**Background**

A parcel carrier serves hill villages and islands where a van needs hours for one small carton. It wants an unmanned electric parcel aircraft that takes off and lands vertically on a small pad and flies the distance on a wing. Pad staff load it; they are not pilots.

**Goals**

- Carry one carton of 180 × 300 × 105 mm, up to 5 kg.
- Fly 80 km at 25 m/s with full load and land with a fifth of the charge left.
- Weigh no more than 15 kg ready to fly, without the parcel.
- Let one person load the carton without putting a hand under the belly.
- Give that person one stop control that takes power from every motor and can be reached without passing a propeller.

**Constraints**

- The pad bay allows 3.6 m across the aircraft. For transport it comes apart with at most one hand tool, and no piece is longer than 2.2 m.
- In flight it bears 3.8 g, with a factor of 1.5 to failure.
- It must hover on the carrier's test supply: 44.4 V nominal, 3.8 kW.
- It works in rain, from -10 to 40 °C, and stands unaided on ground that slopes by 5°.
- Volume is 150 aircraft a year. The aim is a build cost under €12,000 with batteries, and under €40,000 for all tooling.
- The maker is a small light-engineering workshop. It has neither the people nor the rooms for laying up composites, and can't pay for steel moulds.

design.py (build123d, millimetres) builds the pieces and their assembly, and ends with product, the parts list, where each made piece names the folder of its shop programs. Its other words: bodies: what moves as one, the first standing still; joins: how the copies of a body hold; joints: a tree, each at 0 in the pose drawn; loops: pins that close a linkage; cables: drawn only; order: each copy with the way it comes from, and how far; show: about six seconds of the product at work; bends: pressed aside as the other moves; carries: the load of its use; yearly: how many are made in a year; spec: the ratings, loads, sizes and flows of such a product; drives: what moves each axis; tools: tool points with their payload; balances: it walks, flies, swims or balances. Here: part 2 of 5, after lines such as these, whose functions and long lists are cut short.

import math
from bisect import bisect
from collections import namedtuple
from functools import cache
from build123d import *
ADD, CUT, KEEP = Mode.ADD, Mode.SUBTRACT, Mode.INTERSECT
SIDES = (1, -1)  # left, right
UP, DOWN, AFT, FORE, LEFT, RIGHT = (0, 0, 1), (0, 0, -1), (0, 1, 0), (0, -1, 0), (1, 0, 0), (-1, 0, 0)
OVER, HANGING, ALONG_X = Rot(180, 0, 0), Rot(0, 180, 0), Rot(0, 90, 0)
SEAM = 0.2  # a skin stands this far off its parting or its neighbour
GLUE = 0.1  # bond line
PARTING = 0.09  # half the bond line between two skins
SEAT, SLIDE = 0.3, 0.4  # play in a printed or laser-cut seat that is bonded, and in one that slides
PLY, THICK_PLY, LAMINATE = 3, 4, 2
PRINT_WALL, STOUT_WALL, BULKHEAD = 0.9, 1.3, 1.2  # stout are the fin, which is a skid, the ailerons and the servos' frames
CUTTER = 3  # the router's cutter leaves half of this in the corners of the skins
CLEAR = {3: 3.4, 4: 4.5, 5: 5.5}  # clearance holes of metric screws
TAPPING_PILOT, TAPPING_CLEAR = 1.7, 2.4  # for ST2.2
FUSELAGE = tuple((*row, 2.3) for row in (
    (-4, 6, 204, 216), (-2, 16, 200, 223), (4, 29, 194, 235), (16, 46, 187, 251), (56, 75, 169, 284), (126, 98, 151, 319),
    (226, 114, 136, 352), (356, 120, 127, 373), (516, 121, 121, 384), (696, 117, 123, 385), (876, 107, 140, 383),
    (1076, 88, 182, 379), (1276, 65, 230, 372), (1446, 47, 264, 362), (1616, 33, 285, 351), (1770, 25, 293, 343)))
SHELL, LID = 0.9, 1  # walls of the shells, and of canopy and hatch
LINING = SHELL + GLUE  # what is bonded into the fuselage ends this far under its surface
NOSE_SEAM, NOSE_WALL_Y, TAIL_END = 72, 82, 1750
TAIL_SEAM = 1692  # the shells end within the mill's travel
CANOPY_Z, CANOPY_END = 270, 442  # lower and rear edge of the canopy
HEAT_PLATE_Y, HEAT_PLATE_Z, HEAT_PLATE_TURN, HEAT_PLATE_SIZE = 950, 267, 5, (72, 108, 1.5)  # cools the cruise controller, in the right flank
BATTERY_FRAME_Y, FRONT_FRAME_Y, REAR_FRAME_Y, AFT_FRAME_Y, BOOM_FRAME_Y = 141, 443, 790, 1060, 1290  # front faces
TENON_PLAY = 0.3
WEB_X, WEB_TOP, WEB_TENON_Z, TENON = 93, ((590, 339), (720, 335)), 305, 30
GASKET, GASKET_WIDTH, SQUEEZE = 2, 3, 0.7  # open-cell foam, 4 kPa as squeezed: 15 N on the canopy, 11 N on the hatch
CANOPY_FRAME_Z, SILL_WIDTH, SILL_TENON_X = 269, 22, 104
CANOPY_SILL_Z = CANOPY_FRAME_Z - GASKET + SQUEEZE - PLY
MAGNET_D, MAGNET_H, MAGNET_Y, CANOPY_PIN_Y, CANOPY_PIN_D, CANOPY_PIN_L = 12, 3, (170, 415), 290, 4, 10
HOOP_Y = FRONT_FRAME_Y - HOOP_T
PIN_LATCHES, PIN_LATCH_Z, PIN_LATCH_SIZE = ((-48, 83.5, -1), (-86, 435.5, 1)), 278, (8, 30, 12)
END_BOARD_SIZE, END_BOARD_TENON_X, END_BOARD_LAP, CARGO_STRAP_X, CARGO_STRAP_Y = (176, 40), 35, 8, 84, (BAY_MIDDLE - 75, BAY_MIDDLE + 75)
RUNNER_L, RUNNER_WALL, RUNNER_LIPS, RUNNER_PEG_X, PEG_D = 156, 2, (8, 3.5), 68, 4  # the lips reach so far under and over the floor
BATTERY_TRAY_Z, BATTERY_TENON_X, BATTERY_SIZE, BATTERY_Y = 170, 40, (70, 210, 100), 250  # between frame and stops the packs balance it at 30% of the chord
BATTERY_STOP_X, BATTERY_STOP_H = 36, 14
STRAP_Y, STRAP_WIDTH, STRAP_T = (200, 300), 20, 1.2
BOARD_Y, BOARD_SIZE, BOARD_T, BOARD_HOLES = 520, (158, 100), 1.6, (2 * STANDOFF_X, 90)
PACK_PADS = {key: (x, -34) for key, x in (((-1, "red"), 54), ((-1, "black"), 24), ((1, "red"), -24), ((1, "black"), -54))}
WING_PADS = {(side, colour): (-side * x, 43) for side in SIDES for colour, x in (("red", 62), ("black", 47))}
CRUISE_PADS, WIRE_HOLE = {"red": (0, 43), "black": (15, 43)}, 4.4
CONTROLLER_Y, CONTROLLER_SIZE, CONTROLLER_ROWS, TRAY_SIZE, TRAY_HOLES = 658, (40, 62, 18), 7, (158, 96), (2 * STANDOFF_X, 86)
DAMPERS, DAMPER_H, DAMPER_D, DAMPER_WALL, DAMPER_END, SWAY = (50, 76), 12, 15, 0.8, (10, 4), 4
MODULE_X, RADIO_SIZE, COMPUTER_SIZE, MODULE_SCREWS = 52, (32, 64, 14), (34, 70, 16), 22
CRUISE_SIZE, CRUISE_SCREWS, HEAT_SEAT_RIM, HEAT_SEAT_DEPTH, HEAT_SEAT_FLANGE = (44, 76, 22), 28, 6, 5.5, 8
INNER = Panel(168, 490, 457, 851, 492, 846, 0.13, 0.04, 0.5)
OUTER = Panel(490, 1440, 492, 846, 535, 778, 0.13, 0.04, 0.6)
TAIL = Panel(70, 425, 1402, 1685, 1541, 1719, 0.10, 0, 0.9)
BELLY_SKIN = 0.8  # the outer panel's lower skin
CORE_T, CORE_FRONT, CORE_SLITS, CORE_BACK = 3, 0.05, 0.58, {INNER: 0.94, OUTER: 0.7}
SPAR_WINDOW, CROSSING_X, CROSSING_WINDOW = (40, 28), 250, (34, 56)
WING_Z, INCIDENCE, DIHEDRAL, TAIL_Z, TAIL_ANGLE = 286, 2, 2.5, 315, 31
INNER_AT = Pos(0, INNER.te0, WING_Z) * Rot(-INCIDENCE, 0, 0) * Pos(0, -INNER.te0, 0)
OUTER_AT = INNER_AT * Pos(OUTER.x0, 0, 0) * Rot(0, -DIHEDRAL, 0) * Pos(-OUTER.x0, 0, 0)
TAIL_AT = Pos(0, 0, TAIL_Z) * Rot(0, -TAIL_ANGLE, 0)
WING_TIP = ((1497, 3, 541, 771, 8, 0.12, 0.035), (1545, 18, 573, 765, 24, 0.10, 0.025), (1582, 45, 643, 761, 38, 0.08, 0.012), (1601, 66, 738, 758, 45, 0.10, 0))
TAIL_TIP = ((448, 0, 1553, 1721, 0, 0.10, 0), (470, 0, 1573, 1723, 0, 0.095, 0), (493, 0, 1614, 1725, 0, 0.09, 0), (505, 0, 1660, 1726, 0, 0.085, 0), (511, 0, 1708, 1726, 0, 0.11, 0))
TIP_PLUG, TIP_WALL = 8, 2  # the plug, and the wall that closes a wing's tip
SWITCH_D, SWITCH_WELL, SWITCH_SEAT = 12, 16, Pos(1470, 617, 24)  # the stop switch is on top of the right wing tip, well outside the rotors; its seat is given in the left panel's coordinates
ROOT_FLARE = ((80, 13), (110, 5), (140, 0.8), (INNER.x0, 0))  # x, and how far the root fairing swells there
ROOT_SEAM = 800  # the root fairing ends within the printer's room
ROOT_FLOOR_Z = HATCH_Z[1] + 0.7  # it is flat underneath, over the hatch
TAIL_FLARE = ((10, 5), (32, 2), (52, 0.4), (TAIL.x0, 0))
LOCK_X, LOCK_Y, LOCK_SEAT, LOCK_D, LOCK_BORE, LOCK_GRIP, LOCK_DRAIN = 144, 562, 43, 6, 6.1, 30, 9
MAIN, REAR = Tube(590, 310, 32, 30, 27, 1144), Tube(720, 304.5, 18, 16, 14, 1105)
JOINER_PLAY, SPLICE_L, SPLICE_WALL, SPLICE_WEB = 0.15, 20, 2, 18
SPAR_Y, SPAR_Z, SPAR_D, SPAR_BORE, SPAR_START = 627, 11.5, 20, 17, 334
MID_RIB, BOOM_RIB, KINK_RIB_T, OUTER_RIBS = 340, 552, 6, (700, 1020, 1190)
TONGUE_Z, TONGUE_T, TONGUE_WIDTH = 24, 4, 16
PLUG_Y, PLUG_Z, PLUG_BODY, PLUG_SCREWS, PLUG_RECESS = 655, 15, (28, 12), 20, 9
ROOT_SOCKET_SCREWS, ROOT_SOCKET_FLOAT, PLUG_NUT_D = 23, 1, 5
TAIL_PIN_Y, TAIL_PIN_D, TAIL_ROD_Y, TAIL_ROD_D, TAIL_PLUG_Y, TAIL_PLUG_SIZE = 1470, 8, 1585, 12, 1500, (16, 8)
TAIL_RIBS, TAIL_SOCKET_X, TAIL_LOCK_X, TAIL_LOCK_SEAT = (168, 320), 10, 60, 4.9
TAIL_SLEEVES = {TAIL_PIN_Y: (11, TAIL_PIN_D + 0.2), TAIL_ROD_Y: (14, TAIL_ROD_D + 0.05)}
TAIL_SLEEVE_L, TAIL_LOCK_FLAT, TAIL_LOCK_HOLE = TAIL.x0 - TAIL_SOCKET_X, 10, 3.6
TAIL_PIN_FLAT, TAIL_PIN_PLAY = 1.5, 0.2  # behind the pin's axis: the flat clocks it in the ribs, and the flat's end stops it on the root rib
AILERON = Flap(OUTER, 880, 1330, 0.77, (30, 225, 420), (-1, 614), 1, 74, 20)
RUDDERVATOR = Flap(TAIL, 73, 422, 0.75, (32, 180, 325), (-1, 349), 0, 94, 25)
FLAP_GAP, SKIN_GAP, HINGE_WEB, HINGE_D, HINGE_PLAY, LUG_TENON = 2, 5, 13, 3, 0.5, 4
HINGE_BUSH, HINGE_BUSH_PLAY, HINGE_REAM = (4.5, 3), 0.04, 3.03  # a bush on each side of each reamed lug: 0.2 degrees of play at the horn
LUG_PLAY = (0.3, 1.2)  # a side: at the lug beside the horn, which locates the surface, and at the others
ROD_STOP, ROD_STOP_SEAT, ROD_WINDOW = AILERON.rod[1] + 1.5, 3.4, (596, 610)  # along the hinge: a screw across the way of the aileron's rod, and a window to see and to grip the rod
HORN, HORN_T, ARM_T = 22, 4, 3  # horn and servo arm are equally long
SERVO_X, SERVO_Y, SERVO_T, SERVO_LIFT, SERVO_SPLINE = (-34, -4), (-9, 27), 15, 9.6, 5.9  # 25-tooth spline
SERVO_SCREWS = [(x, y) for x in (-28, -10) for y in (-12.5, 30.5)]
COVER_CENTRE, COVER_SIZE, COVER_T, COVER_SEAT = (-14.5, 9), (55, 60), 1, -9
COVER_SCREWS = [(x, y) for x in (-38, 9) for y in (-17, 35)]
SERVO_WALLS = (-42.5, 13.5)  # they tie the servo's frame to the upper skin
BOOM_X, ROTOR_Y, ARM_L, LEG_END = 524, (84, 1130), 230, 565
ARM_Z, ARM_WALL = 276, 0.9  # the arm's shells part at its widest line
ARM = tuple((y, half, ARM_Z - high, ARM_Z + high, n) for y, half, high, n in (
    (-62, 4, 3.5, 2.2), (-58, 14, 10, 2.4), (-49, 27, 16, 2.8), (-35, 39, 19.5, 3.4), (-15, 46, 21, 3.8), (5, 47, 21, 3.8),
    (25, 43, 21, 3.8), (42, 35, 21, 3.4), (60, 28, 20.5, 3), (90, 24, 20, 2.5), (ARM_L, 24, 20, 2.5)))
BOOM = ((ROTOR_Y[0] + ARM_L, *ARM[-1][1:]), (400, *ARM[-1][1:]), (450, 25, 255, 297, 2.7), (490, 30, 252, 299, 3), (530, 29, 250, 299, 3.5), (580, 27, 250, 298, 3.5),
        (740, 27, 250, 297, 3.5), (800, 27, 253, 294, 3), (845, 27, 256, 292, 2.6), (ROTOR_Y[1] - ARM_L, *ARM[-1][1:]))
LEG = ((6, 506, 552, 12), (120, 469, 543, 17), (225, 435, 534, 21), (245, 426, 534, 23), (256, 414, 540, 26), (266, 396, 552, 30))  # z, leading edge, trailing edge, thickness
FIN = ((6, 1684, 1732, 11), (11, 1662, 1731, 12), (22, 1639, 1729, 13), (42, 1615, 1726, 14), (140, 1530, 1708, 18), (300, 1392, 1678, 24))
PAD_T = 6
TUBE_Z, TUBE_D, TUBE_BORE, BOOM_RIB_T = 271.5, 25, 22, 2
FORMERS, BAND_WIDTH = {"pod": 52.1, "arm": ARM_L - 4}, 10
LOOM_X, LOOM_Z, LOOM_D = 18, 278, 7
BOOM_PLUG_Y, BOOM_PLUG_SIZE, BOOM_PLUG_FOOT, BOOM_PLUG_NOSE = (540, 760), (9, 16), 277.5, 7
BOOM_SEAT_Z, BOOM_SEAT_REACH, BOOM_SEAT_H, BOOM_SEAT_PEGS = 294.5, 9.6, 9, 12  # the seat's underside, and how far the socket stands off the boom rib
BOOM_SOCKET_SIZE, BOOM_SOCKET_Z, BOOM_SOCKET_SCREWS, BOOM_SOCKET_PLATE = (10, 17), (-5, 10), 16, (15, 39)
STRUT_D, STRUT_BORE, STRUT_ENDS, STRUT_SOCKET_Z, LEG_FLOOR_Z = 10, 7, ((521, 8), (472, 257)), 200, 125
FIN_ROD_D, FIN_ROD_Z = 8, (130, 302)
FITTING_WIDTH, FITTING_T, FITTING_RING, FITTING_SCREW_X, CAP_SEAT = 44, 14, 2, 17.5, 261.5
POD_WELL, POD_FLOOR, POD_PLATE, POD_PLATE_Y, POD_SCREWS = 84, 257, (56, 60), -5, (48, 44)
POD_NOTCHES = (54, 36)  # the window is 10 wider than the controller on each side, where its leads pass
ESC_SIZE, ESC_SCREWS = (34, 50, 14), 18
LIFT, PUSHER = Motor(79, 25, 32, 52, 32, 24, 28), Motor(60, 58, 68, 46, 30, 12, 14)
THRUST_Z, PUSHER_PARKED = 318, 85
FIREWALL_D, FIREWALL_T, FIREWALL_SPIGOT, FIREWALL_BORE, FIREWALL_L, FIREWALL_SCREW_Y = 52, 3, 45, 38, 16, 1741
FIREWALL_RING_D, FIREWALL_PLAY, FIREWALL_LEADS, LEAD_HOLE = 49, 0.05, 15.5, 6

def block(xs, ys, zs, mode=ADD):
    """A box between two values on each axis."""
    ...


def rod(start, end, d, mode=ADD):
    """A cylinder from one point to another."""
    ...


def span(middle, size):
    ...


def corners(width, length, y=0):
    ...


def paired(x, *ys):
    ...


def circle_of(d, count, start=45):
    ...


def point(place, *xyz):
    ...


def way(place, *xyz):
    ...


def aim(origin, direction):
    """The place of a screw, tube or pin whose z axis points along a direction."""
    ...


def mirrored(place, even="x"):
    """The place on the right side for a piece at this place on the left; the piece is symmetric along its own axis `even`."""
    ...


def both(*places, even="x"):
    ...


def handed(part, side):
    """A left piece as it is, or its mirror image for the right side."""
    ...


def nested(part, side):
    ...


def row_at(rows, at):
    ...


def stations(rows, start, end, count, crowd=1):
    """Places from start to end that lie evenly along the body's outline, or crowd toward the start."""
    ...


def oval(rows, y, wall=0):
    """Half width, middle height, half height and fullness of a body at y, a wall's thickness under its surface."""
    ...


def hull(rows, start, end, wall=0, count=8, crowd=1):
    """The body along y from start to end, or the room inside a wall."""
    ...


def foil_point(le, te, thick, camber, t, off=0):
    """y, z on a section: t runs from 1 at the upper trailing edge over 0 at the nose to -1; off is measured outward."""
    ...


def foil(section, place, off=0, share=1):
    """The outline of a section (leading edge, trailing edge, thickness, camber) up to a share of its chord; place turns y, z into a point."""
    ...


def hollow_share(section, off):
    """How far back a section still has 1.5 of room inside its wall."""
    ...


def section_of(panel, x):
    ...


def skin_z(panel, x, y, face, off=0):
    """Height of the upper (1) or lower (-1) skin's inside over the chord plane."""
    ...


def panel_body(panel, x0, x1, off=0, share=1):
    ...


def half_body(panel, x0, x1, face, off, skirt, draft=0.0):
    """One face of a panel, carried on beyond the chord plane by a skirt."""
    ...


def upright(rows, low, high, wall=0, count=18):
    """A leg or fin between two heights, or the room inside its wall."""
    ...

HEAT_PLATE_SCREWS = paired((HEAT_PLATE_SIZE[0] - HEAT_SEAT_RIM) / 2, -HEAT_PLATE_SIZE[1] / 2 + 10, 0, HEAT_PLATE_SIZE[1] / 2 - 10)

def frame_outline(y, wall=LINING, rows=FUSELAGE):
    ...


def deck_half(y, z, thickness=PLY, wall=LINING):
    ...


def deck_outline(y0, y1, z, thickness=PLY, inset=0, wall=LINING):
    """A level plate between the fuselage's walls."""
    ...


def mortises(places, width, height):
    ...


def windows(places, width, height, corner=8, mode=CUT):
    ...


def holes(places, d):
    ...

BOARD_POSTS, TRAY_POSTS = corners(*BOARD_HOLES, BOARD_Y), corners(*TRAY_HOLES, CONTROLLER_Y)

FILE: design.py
def make_end_board():
    """Stops the parcel, and braces the hatch against the floor."""
    width, height = END_BOARD_SIZE
    with BuildPart() as board:
        with BuildSketch() as outline:
            Rectangle(width, height, align=(Align.CENTER, Align.MIN))
            fillet(outline.vertices().group_by(Axis.Y)[-1], 4)
            with Locations(*paired(END_BOARD_TENON_X, 0)):
                Rectangle(TENON, 2 * PLY)
            windows(paired(40, height / 2), 66, 20)
        extrude(amount=PLY / 2, both=True)
    return board.part


def strap_half():
    """Half the width inside a battery strap."""
    return BATTERY_SIZE[0] + 1


BATTERY_STOP_Y = (BATTERY_Y + BATTERY_SIZE[1] / 2 + 0.5, FRONT_FRAME_Y)


def make_battery_stop():
    """Drawn as y, z from the tray's top; it stands between a pack and the front frame."""
    with BuildPart() as stop:
        with BuildSketch() as outline:
            with Locations((sum(BATTERY_STOP_Y) / 2, BATTERY_STOP_H / 2)):
                Rectangle(BATTERY_STOP_Y[1] - BATTERY_STOP_Y[0], BATTERY_STOP_H)
            with Locations((sum(BATTERY_STOP_Y) / 2, 0)):
                Rectangle(TENON, 2 * THICK_PLY)
            chamfer(outline.vertices().group_by(Axis.X)[0].sort_by(Axis.Y)[-1], 4)
        extrude(amount=PLY / 2, both=True)
    return stop.part


def make_battery_tray():
    y0, y1 = BATTERY_FRAME_Y + PLY, FRONT_FRAME_Y
    with BuildPart() as tray:
        with BuildSketch():
            add(deck_outline(y0, y1, BATTERY_TRAY_Z, THICK_PLY))
            with Locations(*paired(BATTERY_TENON_X, (y0 + y1) / 2)):
                Rectangle(TENON, y1 - y0 + 2 * PLY)
            windows(paired(strap_half() + STRAP_T / 2, *STRAP_Y), 4, STRAP_WIDTH + 2, 1.5)
            windows(paired(34, sum(STRAP_Y) / 2), 48, 60)
            windows([(0, 376)], 54, 104)
            windows(paired(66, 376), 42, 104)
            mortises(paired(BATTERY_STOP_X, sum(BATTERY_STOP_Y) / 2), PLY, TENON)
        extrude(amount=THICK_PLY)
    return tray.part


def on_sill(*ys):
    """Places along the middle of the canopy's sill."""
    return [(side * (round(deck_half(y, CANOPY_FRAME_Z)) - 13), y) for side in SIDES for y in ys]


MAGNETS = on_sill(*MAGNET_Y)[:2]  # on the left; the latches hold the right


def sill_opening():
    return deck_outline(NOSE_WALL_Y + 40, FRONT_FRAME_Y + 5, CANOPY_FRAME_Z, PLY, SILL_WIDTH)


def make_canopy_sill():
    with BuildPart() as sill:
        with BuildSketch():
            add(deck_outline(NOSE_WALL_Y + GLUE, FRONT_FRAME_Y, CANOPY_SILL_Z))
            add(sill_opening(), mode=CUT)
            with Locations(*paired(SILL_TENON_X, FRONT_FRAME_Y)):
                Rectangle(TENON / 2, 2 * PLY)
            holes(MAGNETS, MAGNET_D + SEAT)
            holes(on_sill(CANOPY_PIN_Y), CANOPY_PIN_D + 0.6)
        extrude(amount=PLY)
    return sill.part


def make_canopy_frame():
    with BuildPart() as frame:
        with BuildSketch():
            add(deck_outline(NOSE_WALL_Y + 1, HOOP_Y - 1, CANOPY_FRAME_Z, wall=LID + GLUE))
            with BuildSketch(mode=CUT):
                add(sill_opening())
                with Locations((PIN_LATCHES[1][0] - 14, HOOP_Y)):  # pad for the rear latch
                    RectangleRounded(42, 2 * (PIN_LATCH_SIZE[1] + 6), 6, mode=CUT)
            holes(MAGNETS, MAGNET_D + SEAT)
            holes(on_sill(CANOPY_PIN_Y), CANOPY_PIN_D + SEAT)
        extrude(amount=PLY)
    return frame.part


def make_canopy_gasket():
    with BuildPart() as gasket:
        with BuildSketch():
            add(deck_outline(NOSE_WALL_Y + 3, HOOP_Y - GLUE, CANOPY_FRAME_Z, PLY, 1))
            add(deck_outline(NOSE_WALL_Y + 3 + GASKET_WIDTH, CANOPY_END + 5, CANOPY_FRAME_Z, PLY, 1 + GASKET_WIDTH), mode=CUT)
        extrude(amount=GASKET)
    return gasket.part


MODULE_HOLES = [(x, y) for x in (MODULE_X, -MODULE_X) for y in span(CONTROLLER_Y, 2 * MODULE_SCREWS)]


def make_avionics_tray():
    with BuildPart() as tray:
        with BuildSketch():
            with Locations((0, CONTROLLER_Y)):
                RectangleRounded(*TRAY_SIZE, 5)
            holes(TRAY_POSTS + corners(*DAMPERS, CONTROLLER_Y) + MODULE_HOLES, CLEAR[3])
            windows([(0, CONTROLLER_Y)], CONTROLLER_SIZE[0] + 2 * SWAY, CONTROLLER_SIZE[1] + 2 * SWAY, 3 + SWAY)  # the autopilot hangs through it
            windows(paired(MODULE_X, CONTROLLER_Y), 36, 30)
        extrude(amount=LAMINATE)
    return tray.part


def make_controller_plate():
    with BuildPart() as plate:
        with BuildSketch():
            RectangleRounded(DAMPERS[0] + 10, DAMPERS[1] + 10, 5)
            holes(corners(*DAMPERS) + [(0, y) for y in span(0, 2 * MODULE_SCREWS)], CLEAR[3])
        extrude(amount=LAMINATE)
    return plate.part


def make_heat_plate():
    with BuildPart() as plate:
        with BuildSketch():
            RectangleRounded(*HEAT_PLATE_SIZE[:2], 5)
            holes(HEAT_PLATE_SCREWS, TAPPING_CLEAR)
            holes([(0, y) for y in span(0, 2 * CRUISE_SCREWS)], CLEAR[3])
        extrude(amount=HEAT_PLATE_SIZE[2])
    return plate.part


def make_power_board():
    with BuildPart() as board:
        with BuildSketch():
            RectangleRounded(*BOARD_SIZE, 3)
            holes(corners(*BOARD_HOLES), 3.2)
            holes([*PACK_PADS.values(), *WING_PADS.values(), *CRUISE_PADS.values()], WIRE_HOLE)
        extrude(amount=BOARD_T)
    return board.part


# Control surfaces and their servos, in the coordinates of their panel

def hinge_point(flap, x, ahead=0):
    le, te, *_ = section_of(flap.panel, x)
    y = le + flap.share * (te - le)
    return Vector(x, y - ahead, (skin_z(flap.panel, x, y, 1) + skin_z(flap.panel, x, y, -1)) / 2)


def hinge_at(flap):
    """x along the hinge from the surface's inner end, y aft."""
    along = (hinge_point(flap, flap.x1) - hinge_point(flap, flap.x0)).normalized()
    return Location(Plane(hinge_point(flap, flap.x0), x_dir=along, z_dir=along.cross(Vector(0, 1, 0))))


def hinge_length(flap):
    return round((hinge_point(flap, flap.x1) - hinge_point(flap, flap.x0)).length) - 8


def horn_x(flap):
    return flap.lugs[flap.horn_lug] + 12


def link_at(flap):
    """The axis of the servo's output, parallel to the hinge; x = 0 is the inner face of the arm."""
    x, z = horn_x(flap), 0
    for _ in range(4):
        middle = point(hinge_at(flap), x + COVER_CENTRE[0], -math.sqrt(flap.link ** 2 - z * z), z)
        z += skin_z(flap.panel, middle.X, middle.Y, -1) + SERVO_LIFT - middle.Z
    return hinge_at(flap) * Pos(x, -math.sqrt(flap.link ** 2 - z * z), z)


def servo_at(flap):
    """The same, turned to lie flat on the lower skin."""
    ends = [point(link_at(flap), COVER_CENTRE[0], y, 0) for y in span(COVER_CENTRE[1], COVER_SIZE[1])]
    rise = skin_z(flap.panel, ends[1].X, ends[1].Y, -1) - skin_z(flap.panel, ends[0].X, ends[0].Y, -1)
    return link_at(flap) * Rot(math.degrees(math.atan2(rise, COVER_SIZE[1])), 0, 0)


def flap_outline(flap, x, wall=0):
    """A round nose on the hinge, and the panel's own faces behind it."""
    panel, centre, section = flap.panel, hinge_point(flap, x), section_of(flap.panel, x)
    off = panel.skin - wall
    last = hollow_share(section, off) if wall else 1
    radius = skin_z(panel, x, centre.Y, 1, off) - centre.Z
    faces = [[Vector(x, centre.Y, centre.Z + face * radius), *(Vector(x, *foil_point(*section, face * math.sqrt(flap.share + (last - flap.share) * k / 4), off)) for k in range(1, 5))] for face in (1, -1)]
    top, bottom = faces
    return Wire([Edge.make_three_point_arc(bottom[0], centre - Vector(0, radius, 0), top[0]), Edge.make_spline(top), Edge.make_line(top[-1], bottom[-1]), Edge.make_spline(bottom[::-1])])


def flap_body(flap, x0, x1, wall=0):
    return Solid.make_loft([flap_outline(flap, x, wall) for x in (x0, x1)], ruled=True)


def lug_gap(flap, k):
    return PLY + 2 * LUG_PLAY[k != flap.horn_lug]


@cache
def left_flap(flap):
    hinge, horn = hinge_at(flap), horn_x(flap)
    solid = [(point(hinge, lug - 5.5, 0, 0).X, point(hinge, lug + (17 if k == flap.horn_lug else 6), 0, 0).X) for k, lug in enumerate(flap.lugs)]
    ends = [flap.x0 + 1.2, *(x for pair in solid for x in pair), flap.x1 - 1.2]
    with BuildPart() as surface:
        add(flap_body(flap, flap.x0, flap.x1))
        with BuildSketch(Plane(hinge * Location(Plane.YZ.offset(horn + ARM_T - HORN_T)))):
            Polygon((-4, -HORN), (3.4, -HORN - 2), (17, -1), (4, -1), align=None)
            with Locations((0, -HORN)):
                Circle(4.5)
                Circle(1.55, mode=CUT)
        extrude(amount=HORN_T)
        for x0, x1 in zip(ends[::2], ends[1::2]):
            add(flap_body(flap, x0, x1, STOUT_WALL if flap is AILERON else PRINT_WALL), mode=CUT)
        with Locations(hinge):
            rod((-10, 0, 0), (600, 0, 0), HINGE_D + HINGE_PLAY, CUT)
            rod((-10, 9, -0.5), (600, 9, -0.5), 4, CUT)  # lets the powder out
            for k, lug in enumerate(flap.lugs):
                block(span(lug, lug_gap(flap, k)), (-20, 5), (-20, 20), CUT)
                rod(*((x, 0, 0) for x in span(lug, lug_gap(flap, k) + 2 * (HINGE_BUSH[1] + GLUE))), HINGE_BUSH[0] + SEAT, CUT)
    return surface.part


def make_flap(flap, side):
    return nested(left_flap(flap), side) if flap is AILERON else handed(left_flap(flap), side)


def make_hinge_lug():
    with BuildPart() as lug:
        with BuildSketch(Plane.YZ):
            Circle(3.5)
            with Locations((-HINGE_WEB / 2, 0)):
                Rectangle(HINGE_WEB, 7)
            with Locations((-HINGE_WEB, 0)):
                Rectangle(2 * PLY, LUG_TENON)
            Circle(HINGE_REAM / 2, mode=CUT)
        extrude(amount=PLY / 2, both=True)
    return lug.part


def web_at(flap):
    return hinge_at(flap) * Pos(0, -HINGE_WEB - PLY / 2, 0)


def make_hinge_web(flap):
    """Closes the panel ahead of the hinge."""
    ends = (0, hinge_length(flap) + (7 if flap is AILERON else -6))

    def edge(x, face):
        spots = [point(web_at(flap), x, y, 0) for y in span(0, PLY)]
        return x, face * min(face * (skin_z(flap.panel, p.X, p.Y, face, -GLUE) - p.Z) for p in spots)

    with BuildPart() as web:
        with BuildSketch(Plane.XZ):
            Polygon(edge(ends[0], -1), edge(ends[1], -1), edge(ends[1], 1), edge(ends[0], 1), align=None)
            mortises([(lug, 0) for lug in flap.lugs], PLY, LUG_TENON)
        extrude(amount=PLY / 2, both=True)
    return web.part


@cache
def left_servo_frame(flap):
    at = servo_at(flap)
    (cx, cy), (width, length) = COVER_CENTRE, COVER_SIZE
    roof, ends = GLUE + (CORE_T + GLUE) * (flap.panel in CORE_BACK), (at.position.X - 80, at.position.X + 50)
    with BuildPart() as frame:
        for x in SERVO_WALLS:  # flanges under the upper skin or its core
            block(span(x, 7), span(cy + 1, length + 6), (0, 40))
        add(at.inverse() * half_body(flap.panel, *ends, 1, -roof - PRINT_WALL, 30), mode=CUT)
        for x in SERVO_WALLS:
            block(span(x, STOUT_WALL), span(cy + 1, length + 6), (COVER_SEAT, 40))
        block(SERVO_WALLS, (cy - length / 2 - 2, cy - length / 2 - 2 + STOUT_WALL), (COVER_SEAT, 40))  # braces them
        rod((SERVO_WALLS[0] - 1, 11, 1), (SERVO_WALLS[0] + 1, 11, 1), 9, CUT)  # for the lead
        block(span(cx, width + 8), span(cy, length + 8), (-13, COVER_SEAT + 2))
        for x, y in COVER_SCREWS:
            rod((x, y, COVER_SEAT), (x, y, COVER_SEAT + 8), 6)
        for y in sorted({y for _, y in SERVO_SCREWS}):
            block((SERVO_X[0] - 1, SERVO_X[1] + 1), span(y + math.copysign(1.2, y), 8.6), (COVER_SEAT, SERVO_T / 2))
        add(at.inverse() * half_body(flap.panel, *ends, 1, -roof, 30), mode=KEEP)
        add(at.inverse() * half_body(flap.panel, *ends, -1, -GLUE, 50), mode=KEEP)
        block(span(cx, width), span(cy, length), (COVER_SEAT, COVER_SEAT + 1))
        block(span(cx, width + 0.6), span(cy, length + 0.6), (-15, COVER_SEAT), CUT)
        block((SERVO_X[0] - 1, ARM_T + 5), (SERVO_Y[0] - 0.4, SERVO_Y[1] + 0.4), (-15, 15), CUT)
        block((SERVO_X[0] + 1, SERVO_X[1] - 1), (SERVO_Y[0] - 7, SERVO_Y[1] + 7), (-15, 1), CUT)
        for x, y in SERVO_SCREWS + COVER_SCREWS:
            rod((x, y, -15), (x, y, 15), TAPPING_PILOT, CUT)
    return frame.part


def make_servo_frame(flap, side):
    return handed(left_servo_frame(flap), side)


def make_servo_cover():
    with BuildPart() as cover:
        with BuildSketch():
            with Locations(COVER_CENTRE):
                RectangleRounded(*COVER_SIZE, 3)
            windows([(ARM_T / 2, 0)], ARM_T + 2, 24, 2)
            holes(COVER_SCREWS, TAPPING_CLEAR)
        extrude(amount=COVER_T / 2, both=True)
    return cover.part


# Wing and tail skins, in the coordinates of their panel

def boom_seat_at(y):
    """The axis of a boom's socket, on the underside of its seat, beside the boom rib's inner face."""
    rib = Plane(OUTER_AT * Location(Plane.YZ.offset(BOOM_RIB - THICK_PLY / 2)))
    return Pos(rib.intersect(Axis((0, y, BOOM_SEAT_Z), LEFT))) * Pos(-BOOM_SEAT_REACH, 0, 0)


BOOM_SEATS_AT = [boom_seat_at(y) for y in BOOM_PLUG_Y]
BOOM_SEAT_BACK = Pos(BOOM_SEAT_REACH, 0, 0) * Rot(0, -DIHEDRAL, 0)

@cache
def skin_openings(panel, face):
    """All that is routed out of a skin, seen from above"""
    flap = {OUTER: AILERON, TAIL: RUDDERVATOR}.get(panel)
    if not flap:
        return None
    x0, x1 = (flap.x0 - FLAP_GAP, flap.x1 + FLAP_GAP) if flap is AILERON else (panel.x0 - 10, panel.x1 + 10)
    front = [tuple(hinge_point(flap, x, SKIN_GAP))[:2] for x in (x0, x1)]
    with BuildSketch() as openings:
        Polygon(*front, (x1, section_of(panel, x1)[1] + 10), (x0, section_of(panel, x0)[1] + 10), align=None)
        fillet(openings.vertices(), CUTTER / 2 + 0.1)
        if face < 0:
            seat = point(servo_at(flap), *COVER_CENTRE, COVER_SEAT)
            along = way(hinge_at(flap), 1, 0, 0)
            with Locations(Pos(seat.X, seat.Y) * Rot(0, 0, math.degrees(math.atan2(along.Y, along.X)))):
                RectangleRounded(COVER_SIZE[0] + 1, COVER_SIZE[1] + 1, CUTTER / 2 + 0.1)
        if face < 0 and panel is OUTER:
            with Locations(*[tuple(point(OUTER_AT.inverse(), BOOM_X, tube.y, WING_Z))[:2] for tube in (MAIN, REAR)]):
                RectangleRounded(FITTING_WIDTH + 3, FITTING_T + 4, 2)
            with Locations(*[tuple(point(OUTER_AT.inverse() * at, 0, 0, WING_Z - BOOM_SEAT_Z))[:2] for at in BOOM_SEATS_AT]):
                RectangleRounded(BOOM_SOCKET_PLATE[0] + 1.5, BOOM_SOCKET_PLATE[1] + 2, 7)
    return openings.sketch


@cache
def left_skin(panel, face):
    with BuildPart() as skin:
        add(panel_body(panel, panel.x0 + SEAM, panel.x1 - SEAM, BELLY_SKIN if panel is OUTER and face < 0 else panel.skin))
        add(panel_body(panel, panel.x0 - 1, panel.x1 + 1), mode=CUT)
        split(bisect_by=Plane.XY.offset(face * PARTING), keep=Keep.TOP if face > 0 else Keep.BOTTOM)
        if panel is OUTER and face > 0:  # mitred to the inner panel
            split(bisect_by=Plane(OUTER_AT.inverse() * INNER_AT * Location(Plane.YZ.offset(panel.x0 + 2 * SEAM))))
        if skin_openings(panel, face):
            extrude(skin_openings(panel, face), amount=60, both=True, mode=CUT)
    return skin.part


def make_skin(panel, face, side):
    return handed(left_skin(panel, face), side)


def under_skin(section, place, shares, depths, face=1):
    """The outline of a band inside the upper (1) or lower skin, between two shares of the chord and two depths."""
    t0, t1 = (face * math.sqrt(share) for share in shares)
    high, low = ([Vector(place(*foil_point(*section, t0 + (t1 - t0) * k / 12, -depth))) for k in range(13)] for depth in depths)
    return Wire([Edge.make_spline(high), Edge.make_line(high[-1], low[-1]), Edge.make_spline(low[::-1]), Edge.make_line(low[0], high[0])])


def core_ends(panel):
    return (INNER.x0 + LAMINATE + 0.5, INNER.x1 - KINK_RIB_T / 2 - 0.5) if panel is INNER else (OUTER.x0 + KINK_RIB_T / 2 + 2.5, AILERON.x1)


def cored(panel, x):
    return panel in CORE_BACK and core_ends(panel)[0] < x < core_ends(panel)[1]


def core_sheet(panel, ends, face):
    return Solid.make_loft([under_skin(section_of(panel, x), lambda y, z: (x, y, z), (CORE_FRONT, CORE_BACK[panel]), (GLUE, GLUE + CORE_T), face) for x in ends], ruled=True)


def make_skin_core(panel, side):
    slits = [span(MID_RIB, THICK_PLY + SEAT)] if panel is INNER else [(OUTER.x0, BOOM_RIB + (THICK_PLY + SEAT) / 2), *(span(x, PLY + SEAT) for x in (*OUTER_RIBS, AILERON_RIBS[0]))]
    with BuildPart() as core:
        add(core_sheet(panel, core_ends(panel), 1))
        for xs in slits:
            le, te, *_ = section_of(panel, xs[1])
            block(xs, (le + CORE_SLITS * (te - le) - 1.5, te), (0, 60), CUT)
    return handed(core.part, side)


def make_bay_core(bay, side):
    """On the inner panel's lower skin, inboard (0) or outboard (1) of the mid rib"""
    with BuildPart() as core:
        add(core_sheet(INNER, (core_ends(INNER)[bay], span(MID_RIB, THICK_PLY + 1)[bay]), -1))
        with BuildSketch() as openings:
            windows([(MID_RIB + SPLICE_L / 2, SPAR_Y)], *SPAR_WINDOW, 6, ADD)
            windows([(CROSSING_X + 4, tube.y + aft * 4) for tube, aft in ((MAIN, -1), (REAR, 1))], *CROSSING_WINDOW, 6, ADD)
        extrude(openings.sketch, amount=30, both=True, mode=CUT)
    return handed(core.part, side)


def tip_body(panel, rows, wall=0):
    """A tip, or the room inside it, which ends where the leading edge has swept halfway across the chord."""
    rows = ((panel.x1, 0, panel.le1, panel.te1, 0, panel.thick, panel.camber), *rows)
    wires = []
    for x in stations(rows, rows[0][0], rows[-1][0], 20):
        x = max(x, panel.x1 + (TIP_WALL if panel is OUTER else BULKHEAD) * bool(wall))
        _, rise, le, te, cant, thick, camber = row_at(rows, x)
        if wall and le > (panel.le1 + panel.te1) / 2:
            break
        sin, cos = math.sin(math.radians(cant)), math.cos(math.radians(cant))
        back = wall * (math.hypot(1, row_at(rows, x + 1)[2] - le) - 1)
        wires.append(foil((le + back, te, thick, camber), lambda y, z: (x - z * sin, y, rise + z * cos), panel.skin - wall, 0.92 if wall else 1))
    return Solid.make_loft(wires)


@cache
def left_tip(panel, switch=False):
    section, x, rows = section_of(panel, panel.x1), panel.x1, WING_TIP if panel is OUTER else TAIL_TIP
    share = 0.8 if panel is OUTER else 0.64
    with BuildPart() as tip:
        add(tip_body(panel, rows))
        extrude(Face(foil(section, lambda y, z: (x + 0.5, y, z), -GLUE, share)), amount=TIP_PLUG + 0.5, dir=(-1, 0, 0))
        with BuildPart(mode=CUT):
            extrude(Face(foil(section, lambda y, z: (x, y, z), -GLUE - BULKHEAD, share - 0.01)), amount=TIP_PLUG + 1, dir=(-1, 0, 0))
            if panel is OUTER:  # a post from skin to skin, in which the spar slides
                block((x - TIP_PLUG - 2, x + 1), span(SPAR_Y, SPAR_D + 5), (-30, 60), CUT)
        way_out = [(along, 0, 0) for along in (hinge_length(AILERON), AILERON.rod[1] + 50)]  # of the aileron's hinge rod, with its window and its stop screw's post
        with BuildPart(mode=CUT):
            add(tip_body(panel, rows, PRINT_WALL + 0.1))
            if switch:  # a thick seat under the skin
                with Locations(SWITCH_SEAT):
                    rod((0, 0, -PLY), (0, 0, 20), SWITCH_WELL + 3, CUT)
            if panel is OUTER:
                with Locations(hinge_at(AILERON)):
                    rod(*way_out, HINGE_D + 4, CUT)
                    block((ROD_WINDOW[0] - BULKHEAD, ROD_STOP + 4), span(0, HINGE_D + 7), (-12, HINGE_D), CUT)
                    rod((ROD_STOP, 0, 0), (ROD_STOP, 0, 14), 6, CUT)
        if panel is OUTER:
            with Locations(hinge_at(AILERON)):
                rod(*way_out, HINGE_D + 1, CUT)
                block(ROD_WINDOW, span(0, HINGE_D + 5), (-12, HINGE_D / 2 - 0.5), CUT)
                for top, d in ((-ROD_STOP_SEAT, 5), (0, TAPPING_CLEAR), (7.5, TAPPING_PILOT)):
                    rod((ROD_STOP, 0, -12), (ROD_STOP, 0, top), d, CUT)
            rod((x - TIP_PLUG, SPAR_Y, SPAR_Z), (x + 3, SPAR_Y, SPAR_Z), SPAR_D + SLIDE, CUT)
        if switch:
            with Locations(SWITCH_SEAT):
                rod((0, 0, 0), (0, 0, 20), SWITCH_WELL, CUT)
                rod((0, 0, -10), (0, 0, 1), SWITCH_D + SLIDE, CUT)
        with BuildSketch(Plane.YZ.offset(x - 1)):
            for y0, y1 in ((550, 610), (644, 705)) if panel is OUTER else ((1556, 1640),):
                lightening(panel, x + 4, y0, y1, 3, ADD)
        extrude(amount=4, mode=CUT)
    return tip.part


def make_tip(panel, side):
    return handed(left_tip(panel, panel is OUTER and side < 0), side)


def switch_at():
    """The stop switch's seat on the right wing tip, with z outward."""
    return mirrored(OUTER_AT * SWITCH_SEAT)


# Ribs, each drawn about its own middle plane

def lightening(panel, x, y0, y1, rim=4.5, mode=CUT, core=0):
    """A slot along the middle of a section, or of what a core leaves of it."""
    height = round(min(skin_z(panel, x, y, 1) - skin_z(panel, x, y, -1) for y in (y0 + 4, y1 - 4)) - 2 * rim - core)
    a, b = (Vector(y, (skin_z(panel, x, y, 1) + skin_z(panel, x, y, -1) - core) / 2) for y in (y0 + height / 2, y1 - height / 2))
    SlotCenterPoint((a + b) / 2, b, height, mode=mode)


def crossing(frame, x, origin, direction):
    """y, z where a line meets a panel's rib."""
    p, d = point(frame.inverse(), *origin), way(frame.inverse(), *direction)
    return tuple(p + d * ((x - p.X) / d.X))[1:]


def sleeve_holes(frame, x, play=SEAT):
    return [(crossing(frame, x, (0, tube.y, tube.z), (1, 0, 0)), tube.sleeve + play) for tube in (MAIN, REAR)]


def spar_hole(frame, x, play=SEAT):
    return [(crossing(frame, x, point(OUTER_AT, 0, SPAR_Y, SPAR_Z), way(OUTER_AT, 1, 0, 0)), SPAR_D + play)]


def make_rib(panel, x, bores, slots, thickness=PLY, flap=None, gap=GLUE):
    """With a flap it ends on that flap's web."""
    le, te, *_ = section = section_of(panel, x + thickness / 2)
    share = hollow_share(section, -gap - 1)
    with BuildPart() as rib:
        with BuildSketch(Plane.YZ):
            add(Face(foil(section, lambda y, z: (y, z), -gap, share)))
            if flap:
                slant = math.hypot(1, way(hinge_at(flap), 1, 0, 0).Y)
                end = min(hinge_point(flap, at, (HINGE_WEB + PLY) * slant + GLUE).Y for at in span(x, thickness))
                split(bisect_by=Plane.YZ.offset(end), keep=Keep.BOTTOM)
            if cored(panel, x):
                add(Face(under_skin(section, lambda y, z: (y, z), (CORE_FRONT - 0.005, CORE_SLITS), (-1, CORE_T + 2 * GLUE))), mode=CUT)
            for centre, d in bores:
                holes([centre], d)
            for y0, y1 in slots:
                lightening(panel, x, y0, y1, core=CORE_T * (cored(panel, x) and y0 < le + CORE_SLITS * (te - le)))
        extrude(amount=thickness / 2, both=True)
    return rib.part


ROOT_RIB = INNER.x0 + LAMINATE / 2
AILERON_RIBS = (AILERON.x0 - FLAP_GAP - PLY / 2 - 0.3, AILERON.x1 + FLAP_GAP + PLY / 2 + 0.3)
TAIL_ROOT_RIB = TAIL.x0 + PLY / 2


def make_root_rib():
    with BuildPart() as rib:
        add(make_rib(INNER, ROOT_RIB, sleeve_holes(INNER_AT, ROOT_RIB), (), LAMINATE))
        with BuildSketch(Plane.YZ):
            with Locations((LOCK_Y, TONGUE_Z)):
                Rectangle(TONGUE_WIDTH + TENON_PLAY, TONGUE_T + TENON_PLAY)
            with Locations((PLUG_Y, PLUG_Z)):
                SlotOverall(PLUG_BODY[0] + 0.4, PLUG_BODY[1] + 0.4)
            with Locations(*[(y, PLUG_Z) for y in span(PLUG_Y, 2 * PLUG_SCREWS)]):
                Circle((PLUG_NUT_D + SEAT) / 2)
        extrude(amount=LAMINATE, both=True, mode=CUT)
    return rib.part


def make_mid_rib():
    return make_rib(INNER, MID_RIB, sleeve_holes(INNER_AT, MID_RIB) + spar_hole(INNER_AT, MID_RIB, 0.4), ((498, 566), (645, 703), (738, 790)), THICK_PLY)


def make_kink_rib():
    """Wide enough to carry the skins of both panels."""
    return make_rib(OUTER, OUTER.x0, sleeve_holes(INNER_AT, OUTER.x0) + spar_hole(INNER_AT, OUTER.x0, 0.5), ((514, 567), (645, 703), (738, 786)), KINK_RIB_T, gap=GLUE + 0.02)


def make_boom_rib():
    pegs = [(tuple(point(OUTER_AT.inverse() * at * BOOM_SEAT_BACK, 0, y, BOOM_SEAT_H / 2))[1:], PEG_D + SEAT) for at in BOOM_SEATS_AT for y in span(0, 2 * BOOM_SEAT_PEGS)]
    return make_rib(OUTER, BOOM_RIB, sleeve_holes(OUTER_AT, BOOM_RIB, 0.4) + spar_hole(OUTER_AT, BOOM_RIB) + pegs, ((645, 703),), THICK_PLY)


def make_boom_seat():
    """Pegged and bonded to the boom rib; it takes the screws of a boom's socket."""
    with BuildPart() as seat:
        for y in span(0, 2 * BOOM_SOCKET_SCREWS):
            block((-3.5, BOOM_SEAT_REACH - 1), span(y, 6), (0, 6))
            rod((0, y, 0), (0, y, 6), TAPPING_PILOT, CUT)
        with Locations(BOOM_SEAT_BACK):
            block((-GLUE - 1.5, -GLUE), span(0, 2 * BOOM_SOCKET_SCREWS + 6), (0.1, BOOM_SEAT_H))
            for y in span(0, 2 * BOOM_SEAT_PEGS):
                rod((-1, y, BOOM_SEAT_H / 2), (THICK_PLY - 0.5, y, BOOM_SEAT_H / 2), PEG_D)
    return seat.part


def sleeve_end(tube):
    return tube.length / 2 + 0.5


def make_sleeve_stop():
    """Closes the rear sleeve behind the boom rib."""
    with BuildPart() as stop:
        with BuildSketch():
            SlotOverall(REAR.sleeve + 18, REAR.sleeve + 2)
        extrude(amount=PLY)
    return stop.part


def make_splice(panel, side):
    """Ties the spar to the main sleeve, on the outer face of the mid rib or of the boom rib; the outer one closes the sleeve."""
    frame, start = (INNER_AT, MID_RIB + THICK_PLY / 2 + GLUE / 2) if panel is INNER else (OUTER_AT, BOOM_RIB + THICK_PLY / 2 + GLUE / 2)
    length = SPLICE_L + SPLICE_WALL * (panel is OUTER)
    axes = [(frame.inverse() * aim((0, MAIN.y, MAIN.z), LEFT), MAIN.sleeve, sleeve_end(MAIN) + GLUE), (frame.inverse() * OUTER_AT * aim((0, SPAR_Y, SPAR_Z), LEFT), SPAR_D, OUTER.x1)]
    (sleeve, _), (spar, _) = sleeve_holes(frame, start + length / 2)[0], spar_hole(frame, start + length / 2)[0]
    with BuildPart() as splice:
        with BuildSketch(Plane.YZ.offset(start)):
            SlotCenterPoint((Vector(sleeve) + Vector(spar)) / 2, spar, SPLICE_WEB)
        extrude(amount=length)
        for axis, d, _ in axes:
            add(axis * make_tube(d + SEAT + 2 * SPLICE_WALL, 0, OUTER.x1))
        block((start, start + length), (MAIN.y - 30, SPAR_Y + 30), (-30, 60), KEEP)
        for axis, d, end in axes:
            add(axis * make_tube(d + SEAT, 0, end), mode=CUT)
    return handed(splice.part, side)


def make_outer_rib(x):
    le, te, *_ = section_of(OUTER, x)
    inside = AILERON.x0 < x < AILERON.x1
    rod_way = [(crossing(Location(), x, hinge_point(AILERON, x), (1, 0, 0)), HINGE_D + 2)] * (x > AILERON.x1)
    return make_rib(OUTER, x, spar_hole(OUTER_AT, x, SLIDE) + rod_way, ((round(le) + 20, SPAR_Y - 18), (SPAR_Y + 18, round(le + 0.68 * (te - le)))), flap=AILERON if inside else None)


def keyed(place, grow=0):
    """The outline of the tail's plug on a plane across the span: one end is round and one square, so that it fits one way only."""
    length, width = (size + grow for size in TAIL_PLUG_SIZE)
    with BuildSketch(place) as outline:
        SlotOverall(length, width, rotation=90)
        with Locations((0, length / 4)):
            Rectangle(width, length / 2)
    return outline.sketch


def tail_plug_plane(x):
    return Plane(Pos(x, TAIL_PLUG_Y, 0) * ALONG_X)


def make_tail_rib(x):
    le, hole = section_of(TAIL, x)[0], TAIL_PIN_D + TAIL_PIN_PLAY
    with BuildPart() as rib:
        add(make_rib(TAIL, x, [((TAIL_ROD_Y, 0), TAIL_ROD_D + SEAT)], ((max(TAIL_PLUG_Y + 14, round(le) + 20), TAIL_ROD_Y - 13),), flap=RUDDERVATOR))
        if x <= TAIL_RIBS[0]:
            with BuildSketch(Plane.YZ):
                with Locations((TAIL_PIN_Y, 0)):
                    Circle(hole / 2)
                split(bisect_by=Plane.YZ.offset(TAIL_PIN_Y + TAIL_PIN_FLAT + TAIL_PIN_PLAY / 2), keep=Keep.BOTTOM)
            extrude(amount=PLY, both=True, mode=CUT)
        if x == TAIL_ROOT_RIB:
            extrude(keyed(tail_plug_plane(0), SEAT), amount=PLY, both=True, mode=CUT)
    return rib.part


def make_wing_tongue():
    inner = INNER.x0 + LAMINATE - LOCK_X
    with BuildPart() as tongue:
        with BuildSketch():
            Circle(TONGUE_WIDTH / 2)
            with Locations((inner / 2, 0)):
                Rectangle(inner, TONGUE_WIDTH)
            with Locations((inner + 4, 0)):
                Rectangle(8, TONGUE_WIDTH + 7)  # the shoulders bear behind the root rib
            SlotOverall(LOCK_D + 1.6, LOCK_D + 0.3, rotation=90, mode=CUT)
        extrude(amount=TONGUE_T / 2, both=True)
    return tongue.part


TAIL_PIN_L, TAIL_LOCK_Z = TAIL_RIBS[0] + 4 - TAIL_SOCKET_X, TAIL_LOCK_X - TAIL_SOCKET_X


def make_tail_pin():
    with BuildPart() as pin:
        rod((0, 0, 0), (0, 0, TAIL_PIN_L), TAIL_PIN_D)
        chamfer(pin.edges().filter_by(GeomType.CIRCLE), 0.8)
        block(span(0, TAIL_PIN_D), (TAIL_PIN_FLAT, TAIL_PIN_D), (TAIL_SLEEVE_L, TAIL_PIN_L), CUT)
        rod((-5, 0, TAIL_LOCK_Z), (5, 0, TAIL_LOCK_Z), 3, CUT)  # M3
    return pin.part


def make_tail_pin_sleeve():
    """The lock screw's head bears on its flat, toward +x"""
    d, bore = TAIL_SLEEVES[TAIL_PIN_Y]
    with BuildPart() as sleeve:
        add(make_tube(d, bore, TAIL_SLEEVE_L))
        chamfer(sleeve.faces().sort_by(Axis.Z)[-1].inner_wires()[0].edges(), 0.5)
        block((TAIL_LOCK_SEAT, d), span(0, d), span(TAIL_LOCK_Z, TAIL_LOCK_FLAT), CUT)
        rod((0, 0, TAIL_LOCK_Z), (d, 0, TAIL_LOCK_Z), TAIL_LOCK_HOLE, CUT)
    return sleeve.part


# Root fairings, in the coordinates of their panel

def flared(panel, flare, wall=0, short=0):
    section, off = section_of(panel, panel.x0), panel.skin - wall
    share = hollow_share(section, off) if wall else 1
    return Solid.make_loft([foil(section, lambda y, z: (min(x, panel.x0 - short), y, z), off + swell, share) for x, swell in flare])


@cache
def left_root_fairing():
    face, to_panel, shoulder = INNER.x0, INNER_AT.inverse(), LOCK_SEAT - LOCK_GRIP + 0.3
    with BuildPart() as fairing:
        add(flared(INNER, ROOT_FLARE))
        split(bisect_by=Plane(to_panel * Pos(0, 0, ROOT_FLOOR_Z)))
        with BuildPart(mode=CUT):
            add(flared(INNER, ((ROOT_FLARE[0][0] - 1, ROOT_FLARE[0][1]), *ROOT_FLARE[1:]), PRINT_WALL + 0.1, BULKHEAD))
            split(bisect_by=Plane(to_panel * Pos(0, 0, ROOT_FLOOR_Z + PRINT_WALL + 0.1)))
            block((0, face), span(ROOT_SEAM, 2 * BULKHEAD + GLUE), (-60, 60), CUT)  # a wall on each side of the seam
            rod((LOCK_X, LOCK_Y, -60), (LOCK_X, LOCK_Y, TONGUE_Z), LOCK_DRAIN + 3, CUT)
        add(to_panel * hull(FUSELAGE, INNER.le0 - 60, INNER.te0 + 60, -GLUE, 17), mode=CUT)
        rod((LOCK_X, LOCK_Y, TONGUE_Z), (LOCK_X, LOCK_Y, LOCK_SEAT), 13)
        block((LOCK_X - 11, face - 1), span(LOCK_Y, TONGUE_WIDTH + 5), (shoulder, TONGUE_Z + 7))
        block((LOCK_X - 9, face), span(LOCK_Y, TONGUE_WIDTH + 1), span(TONGUE_Z, TONGUE_T + 1), CUT)
        rod((LOCK_X, LOCK_Y, 5), (LOCK_X, LOCK_Y, LOCK_SEAT), LOCK_BORE, CUT)  # drilled to size
        rod((LOCK_X, LOCK_Y, -60), (LOCK_X, LOCK_Y, shoulder), LOCK_DRAIN, CUT)  # rain that follows the pin runs out below
        for tube in (MAIN, REAR):
            _, y, z = point(to_panel, 0, tube.y, tube.z)
            rod((face - 10, y, z), (face - 1, y, z), tube.sleeve + 3.5)
            rod((face - 11, y, z), (face, y, z), tube.sleeve + SEAT, CUT)
        with BuildSketch(Plane.YZ.offset(face - 1)):  # seat of the root socket
            with Locations((PLUG_Y, PLUG_Z)):
                SlotOverall(60, 29)
        extrude(amount=-PLUG_RECESS - 4)
        for size, depth in (((56, 25), PLUG_RECESS), ([size + 8.4 + 2 * ROOT_SOCKET_FLOAT for size in PLUG_BODY], 20)):
            with BuildSketch(Plane.YZ.offset(face)):
                with Locations((PLUG_Y, PLUG_Z)):
                    SlotOverall(*size)
            extrude(amount=-depth, mode=CUT)
        for y in span(PLUG_Y, 2 * ROOT_SOCKET_SCREWS):
            rod((face - 20, y, PLUG_Z), (face, y, PLUG_Z), TAPPING_PILOT, CUT)
    return fairing.part


def make_root_fairing(side, end):
    """The fairing (-1), or the fillet behind it (1)."""
    with BuildPart() as fairing:
        add(left_root_fairing())
        block((0, INNER.x0 + 1), (ROOT_SEAM + end * GLUE / 2, ROOT_SEAM + end * 400), (-60, 80), KEEP)
    return handed(fairing.part, side)


@cache
def left_tail_root():
    face = TAIL.x0
    with BuildPart() as root:
        add(flared(TAIL, TAIL_FLARE))
        add(flared(TAIL, ((TAIL_FLARE[0][0] - 1, TAIL_FLARE[0][1]), *TAIL_FLARE[1:]), PRINT_WALL + 0.1, BULKHEAD), mode=CUT)
        for y, (d, _) in TAIL_SLEEVES.items():
            rod((face - 17, y, 0), (face - 1, y, 0), d + 3.5)
        extrude(keyed(tail_plug_plane(face - 1), 3), amount=-11.5)
        add(TAIL_AT.inverse() * hull(FUSELAGE, TAIL.le0 - 40, TAIL.te0 + 40, -GLUE, 14), mode=CUT)
        low = skin_z(TAIL, face, TAIL_PIN_Y, -1, 0.1)
        rod((TAIL_LOCK_X, TAIL_PIN_Y, low), (TAIL_LOCK_X, TAIL_PIN_Y, 0), 10.5)
        rod((TAIL_LOCK_X, TAIL_PIN_Y, -20), (TAIL_LOCK_X, TAIL_PIN_Y, 0), 7, CUT)
        for y, d in ((TAIL_PLUG_Y, 6), *((y, sleeve + SEAT) for y, (sleeve, _) in TAIL_SLEEVES.items())):
            rod((face - 18, y, 0), (face, y, 0), d, CUT)
        extrude(keyed(tail_plug_plane(face), SEAT), amount=-11, mode=CUT)
    return root.part


def make_tail_root(side):
    return handed(left_tail_root(), side)


# Tail cone, in the aircraft's coordinates

def make_tail_frame(y):
    """A ring with two sockets for the sleeves of the tail's pins or rods; the rear one also takes the fin's rod"""
    panels, d = both(TAIL_AT), TAIL_SLEEVES[y][0]
    with BuildPart() as frame:
        add(hull(FUSELAGE, y - d / 2 - 3, y + d / 2 + 3, 0, 4))
        add(hull(FUSELAGE, y - d / 2 - 4, y + d / 2 + 4, LINING + 2, 4), mode=CUT)
        for side, place in zip(SIDES, panels):
            rod(point(place, 0, y, 0), point(place, side * 65, y, 0), d + 3.5)
        rod((0, y, TAIL_Z), (0, y, 255), FIN_ROD_D + 3)
        rod((0, y - d / 2 - 2.5, TAIL_Z), (0, y + d / 2 + 2.5, TAIL_Z), d + 5)
        add(hull(FUSELAGE, y - d, y + d, LINING, 4), mode=KEEP)
        for side, place in zip(SIDES, panels):
            rod(point(place, side * (TAIL_SOCKET_X - GLUE), y, 0), point(place, side * 70, y, 0), d + SEAT, CUT)
        if y == TAIL_ROD_Y:
            rod((0, y, FIN_ROD_Z[1] + 0.2), (0, y, 250), FIN_ROD_D + SEAT, CUT)
    return frame.part


FIREWALL_AT = Pos(0, TAIL_END + SEAM, THRUST_Z) * Rot(-90, 0, 0)
FIREWALL_SCREW_Z = FIREWALL_SCREW_Y - TAIL_END - SEAM
FIREWALL_SCREWS = [aim((x, y, FIREWALL_SCREW_Z), (x, y, 0)) for x, y in circle_of(FIREWALL_RING_D, 3, 90)]


def make_tail_cone():
    with BuildPart() as cone:
        add(hull(FUSELAGE, TAIL_SEAM, TAIL_END + SEAM, 0, 4))
        add(hull(FUSELAGE, TAIL_SEAM - 12, TAIL_SEAM + 2, LINING, 4))  # spigot
        add(hull(FUSELAGE, TAIL_SEAM - 13, TAIL_SEAM + 6, LINING + BULKHEAD, 4), mode=CUT)
        add(hull(FUSELAGE, TAIL_SEAM + 3, TAIL_END - FIREWALL_L - 1.5, BULKHEAD, 4), mode=CUT)
        rod((0, TAIL_END - 30, THRUST_Z), (0, TAIL_END + 1, THRUST_Z), FIREWALL_SPIGOT + 1, CUT)
        rod((0, TAIL_END + SEAM - FIREWALL_L - GLUE, THRUST_Z), (0, TAIL_END + 1, THRUST_Z), FIREWALL_RING_D + SEAT, CUT)
        for screw in FIREWALL_SCREWS:
            add(FIREWALL_AT * screw * Pos(0, 0, -2) * make_tube(7, 0, 10), mode=CUT)
    return cone.part


def make_firewall_ring():
    """Bonded into the tail cone, so that the firewall is seated and screwed metal to metal"""
    with BuildPart() as ring:
        rod((0, 0, -FIREWALL_L), (0, 0, 0), FIREWALL_RING_D)
        Hole(FIREWALL_SPIGOT / 2)
        for screw in FIREWALL_SCREWS:
            add(screw * Pos(0, 0, -5) * make_tube(CLEAR[3], 0, 6), mode=CUT)
    return ring.part


def make_firewall():
    with BuildPart() as firewall:
        rod((0, 0, -FIREWALL_L), (0, 0, 0), FIREWALL_SPIGOT - FIREWALL_PLAY)
        chamfer(firewall.edges().group_by(Axis.Z)[0], 0.8)
        rod((0, 0, 0), (0, 0, FIREWALL_T), FIREWALL_D)
        rod((0, 0, -FIREWALL_L), (0, 0, 0), FIREWALL_BORE, CUT)
        with Locations((0, 0, FIREWALL_T)):
            Hole(7)
            with Locations(*circle_of(PUSHER.bolts, 4)):
                Hole(CLEAR[4] / 2)
            with Locations(*circle_of(2 * FIREWALL_LEADS, 4, 0)):  # phase leads and cooling air
                Hole(LEAD_HOLE / 2)
        for screw in FIREWALL_SCREWS:
            add(screw * Pos(0, 0, -8) * make_tube(3, 0, 8), mode=CUT)  # M3
    return firewall.part


def make_ventral_fin():
    with BuildPart() as fin:
        add(upright(FIN, FIN[0][0], FIN[-1][0], 0, 24))
        add(upright(FIN, 28, FIN[-1][0] + 2, STOUT_WALL, 18), mode=CUT)
        for z in (FIN_ROD_Z[0] + 6, 262):  # floors that hold the rod
            add(upright(FIN, z - 1.5, z + 1.5, PRINT_WALL / 2, 2))
            rod((0, TAIL_ROD_Y + 24, z - 2), (0, TAIL_ROD_Y + 24, z + 2), 6, CUT)
        rod((0, TAIL_ROD_Y, FIN_ROD_Z[0]), (0, TAIL_ROD_Y, FIN_ROD_Z[1]), FIN_ROD_D + SEAT, CUT)
        add(hull(FUSELAGE, TAIL.le0 - 40, TAIL.te0 + 40, -GLUE, 14), mode=CUT)
    return fin.part


def make_foot_pad():
    _, le, te, thick = LEG[0]
    with BuildPart() as pad:
        with BuildSketch():
            add(Face(foil((0.5, te - le - 0.5, (thick - 1) / (te - le), 0), lambda y, x: (x, y), 0.5, 0.92)))
        extrude(amount=PAD_T)
    return pad.part


# Booms, each drawn with its middle plane at x = 0

def boom_end(y0, y1):
    """The way of the tube through an end wall or a rib, with a notch in which the loom lies beside it."""
    rod((0, y0, TUBE_Z), (0, y1, TUBE_Z), TUBE_D + SEAT, CUT)
    rod((LOOM_X, y0, LOOM_Z), (LOOM_X, y1, LOOM_Z), LOOM_D + 1.2, CUT)
    block((0, LOOM_X), (y0, y1), span(LOOM_Z, LOOM_D + 1.2), CUT)


def boom_plug_outline(size, grow=0):
    with BuildSketch() as outline:
        SlotOverall(size[1] + grow, size[0] + grow, rotation=90)
    return outline.sketch


def plug_pocket(rear):
    """Its floor spans from the outer wall of leg or saddle to the tube, on which it is bonded; it is open toward the pod for the loom"""
    x, y, _ = point(BOOM_SEATS_AT[rear], -BOOM_X, 0, 0)
    with BuildPart() as pocket:
        block((x - 2, 40), span(y, BOOM_PLUG_SIZE[1] + 4), (BOOM_PLUG_FOOT - 2, BOOM_PLUG_FOOT + 7.5))
        block((0, 40), span(y, BOOM_PLUG_SIZE[1] + 4), (BOOM_PLUG_FOOT - 4, BOOM_PLUG_FOOT - GLUE))
        rod((0, y - 15, TUBE_Z), (0, y + 15, TUBE_Z), TUBE_D + SEAT, CUT)
        add(hull(BOOM, *span(y, 30), PRINT_WALL / 2, 4), mode=KEEP)
        extrude(Pos(x, y, BOOM_PLUG_FOOT - GLUE) * boom_plug_outline(BOOM_PLUG_SIZE, SEAT), amount=10, mode=CUT)
        block(span(x, LOOM_D + 0.6), (y, y + (15 if rear else -15)), (BOOM_PLUG_FOOT - GLUE, BOOM_PLUG_FOOT + 10), CUT)
    return pocket.part


def arm_body(wall=0):
    return hull(ARM, ARM[0][0] + wall, ARM_L + wall, wall, 40, 1.3)


def arm_opening(face):
    """The motor's well in the upper shell (1), the controller's window in the lower one."""
    with BuildSketch() as opening:
        if face > 0:
            Circle(POD_WELL / 2)
        else:
            with Locations((0, POD_PLATE_Y)):
                RectangleRounded(POD_PLATE[0] + 0.8, POD_PLATE[1] + 0.8, 5.4)
    return opening.sketch


def make_arm_shell(face):
    with BuildPart() as shell:
        add(arm_body())
        add(arm_body(ARM_WALL), mode=CUT)
        block((-60, 60), (-70, ARM_L - SEAM), (ARM_Z + face * PARTING, ARM_Z + face * 30), KEEP)
        extrude(arm_opening(face), amount=400, mode=CUT)
    return shell.part


def make_arm_band():
    """Laps the seam of an arm's shells from inside, all round the pod and along both sides"""
    with BuildPart() as band:
        add(arm_body(ARM_WALL + GLUE))
        block((-60, 60), (-70, FORMERS["arm"] - GLUE), span(ARM_Z, BAND_WIDTH), KEEP)
        add(arm_body(ARM_WALL + GLUE + PRINT_WALL), mode=CUT)
    return band.part


def make_former(kind):
    with BuildPart() as former:
        with BuildSketch():
            add(frame_outline(FORMERS[kind], ARM_WALL + GLUE, ARM))
            holes([(0, TUBE_Z)], TUBE_D + SEAT)
            if kind == "pod":
                Rectangle(2 * (oval(ARM, FORMERS[kind] + PLY, ARM_WALL + GLUE + PRINT_WALL)[0] - 0.3), 600, mode=KEEP)  # inside the band
            with Locations(*paired(LOOM_X + 10 + 2 * (kind == "pod"), LOOM_Z)):  # the loom is laid in from the side
                SlotOverall(LOOM_D + 20.6, LOOM_D + 0.6, mode=CUT)
        extrude(amount=PLY)
    return former.part

def make_pod_seat():
    """Lies in the lower shell's window and takes the screws of the controller's plate"""
    with BuildPart() as seat:
        for side in SIDES:
            block((side * (POD_PLATE[0] / 2 - 1), side * (POD_PLATE[0] / 2 + 5)), span(POD_PLATE_Y + 1, 44), (POD_FLOOR - 5, POD_FLOOR + 3.5))
        add(hull(ARM, -30, 30, ARM_WALL + GLUE, 8), mode=KEEP)
        block(span(0, POD_PLATE[0] + 0.8), (-50, 50), (240, POD_FLOOR), CUT)
        with BuildSketch(Plane.XY.offset(POD_FLOOR)):
            with Locations((0, POD_PLATE_Y)):
                RectangleRounded(*POD_PLATE, 5)
                Rectangle(ESC_SIZE[0] + 2, ESC_SIZE[1] + 2, mode=CUT)
                RectangleRounded(*POD_NOTCHES, 4, mode=CUT)
        extrude(amount=2)
        for x, y in corners(*POD_SCREWS, POD_PLATE_Y):
            rod((x, y, POD_FLOOR), (x, y, POD_FLOOR + 6), 5.5)
            rod((x, y, POD_FLOOR), (x, y, POD_FLOOR + 6), TAPPING_PILOT, CUT)
    return seat.part


@cache
def under_wing():
    """The wing's lower face and all above it, as the left boom meets it."""
    return Pos(-BOOM_X, 0, 0) * OUTER_AT * half_body(OUTER, BOOM_X - 50, BOOM_X + 50, -1, BELLY_SKIN + 0.5, 30)


STRUT = Vector(0, *STRUT_ENDS[1]) - Vector(0, *STRUT_ENDS[0])


def along_strut(z):
    return Vector(0, *STRUT_ENDS[0]) + STRUT * ((z - STRUT_ENDS[0][1]) / STRUT.Z)
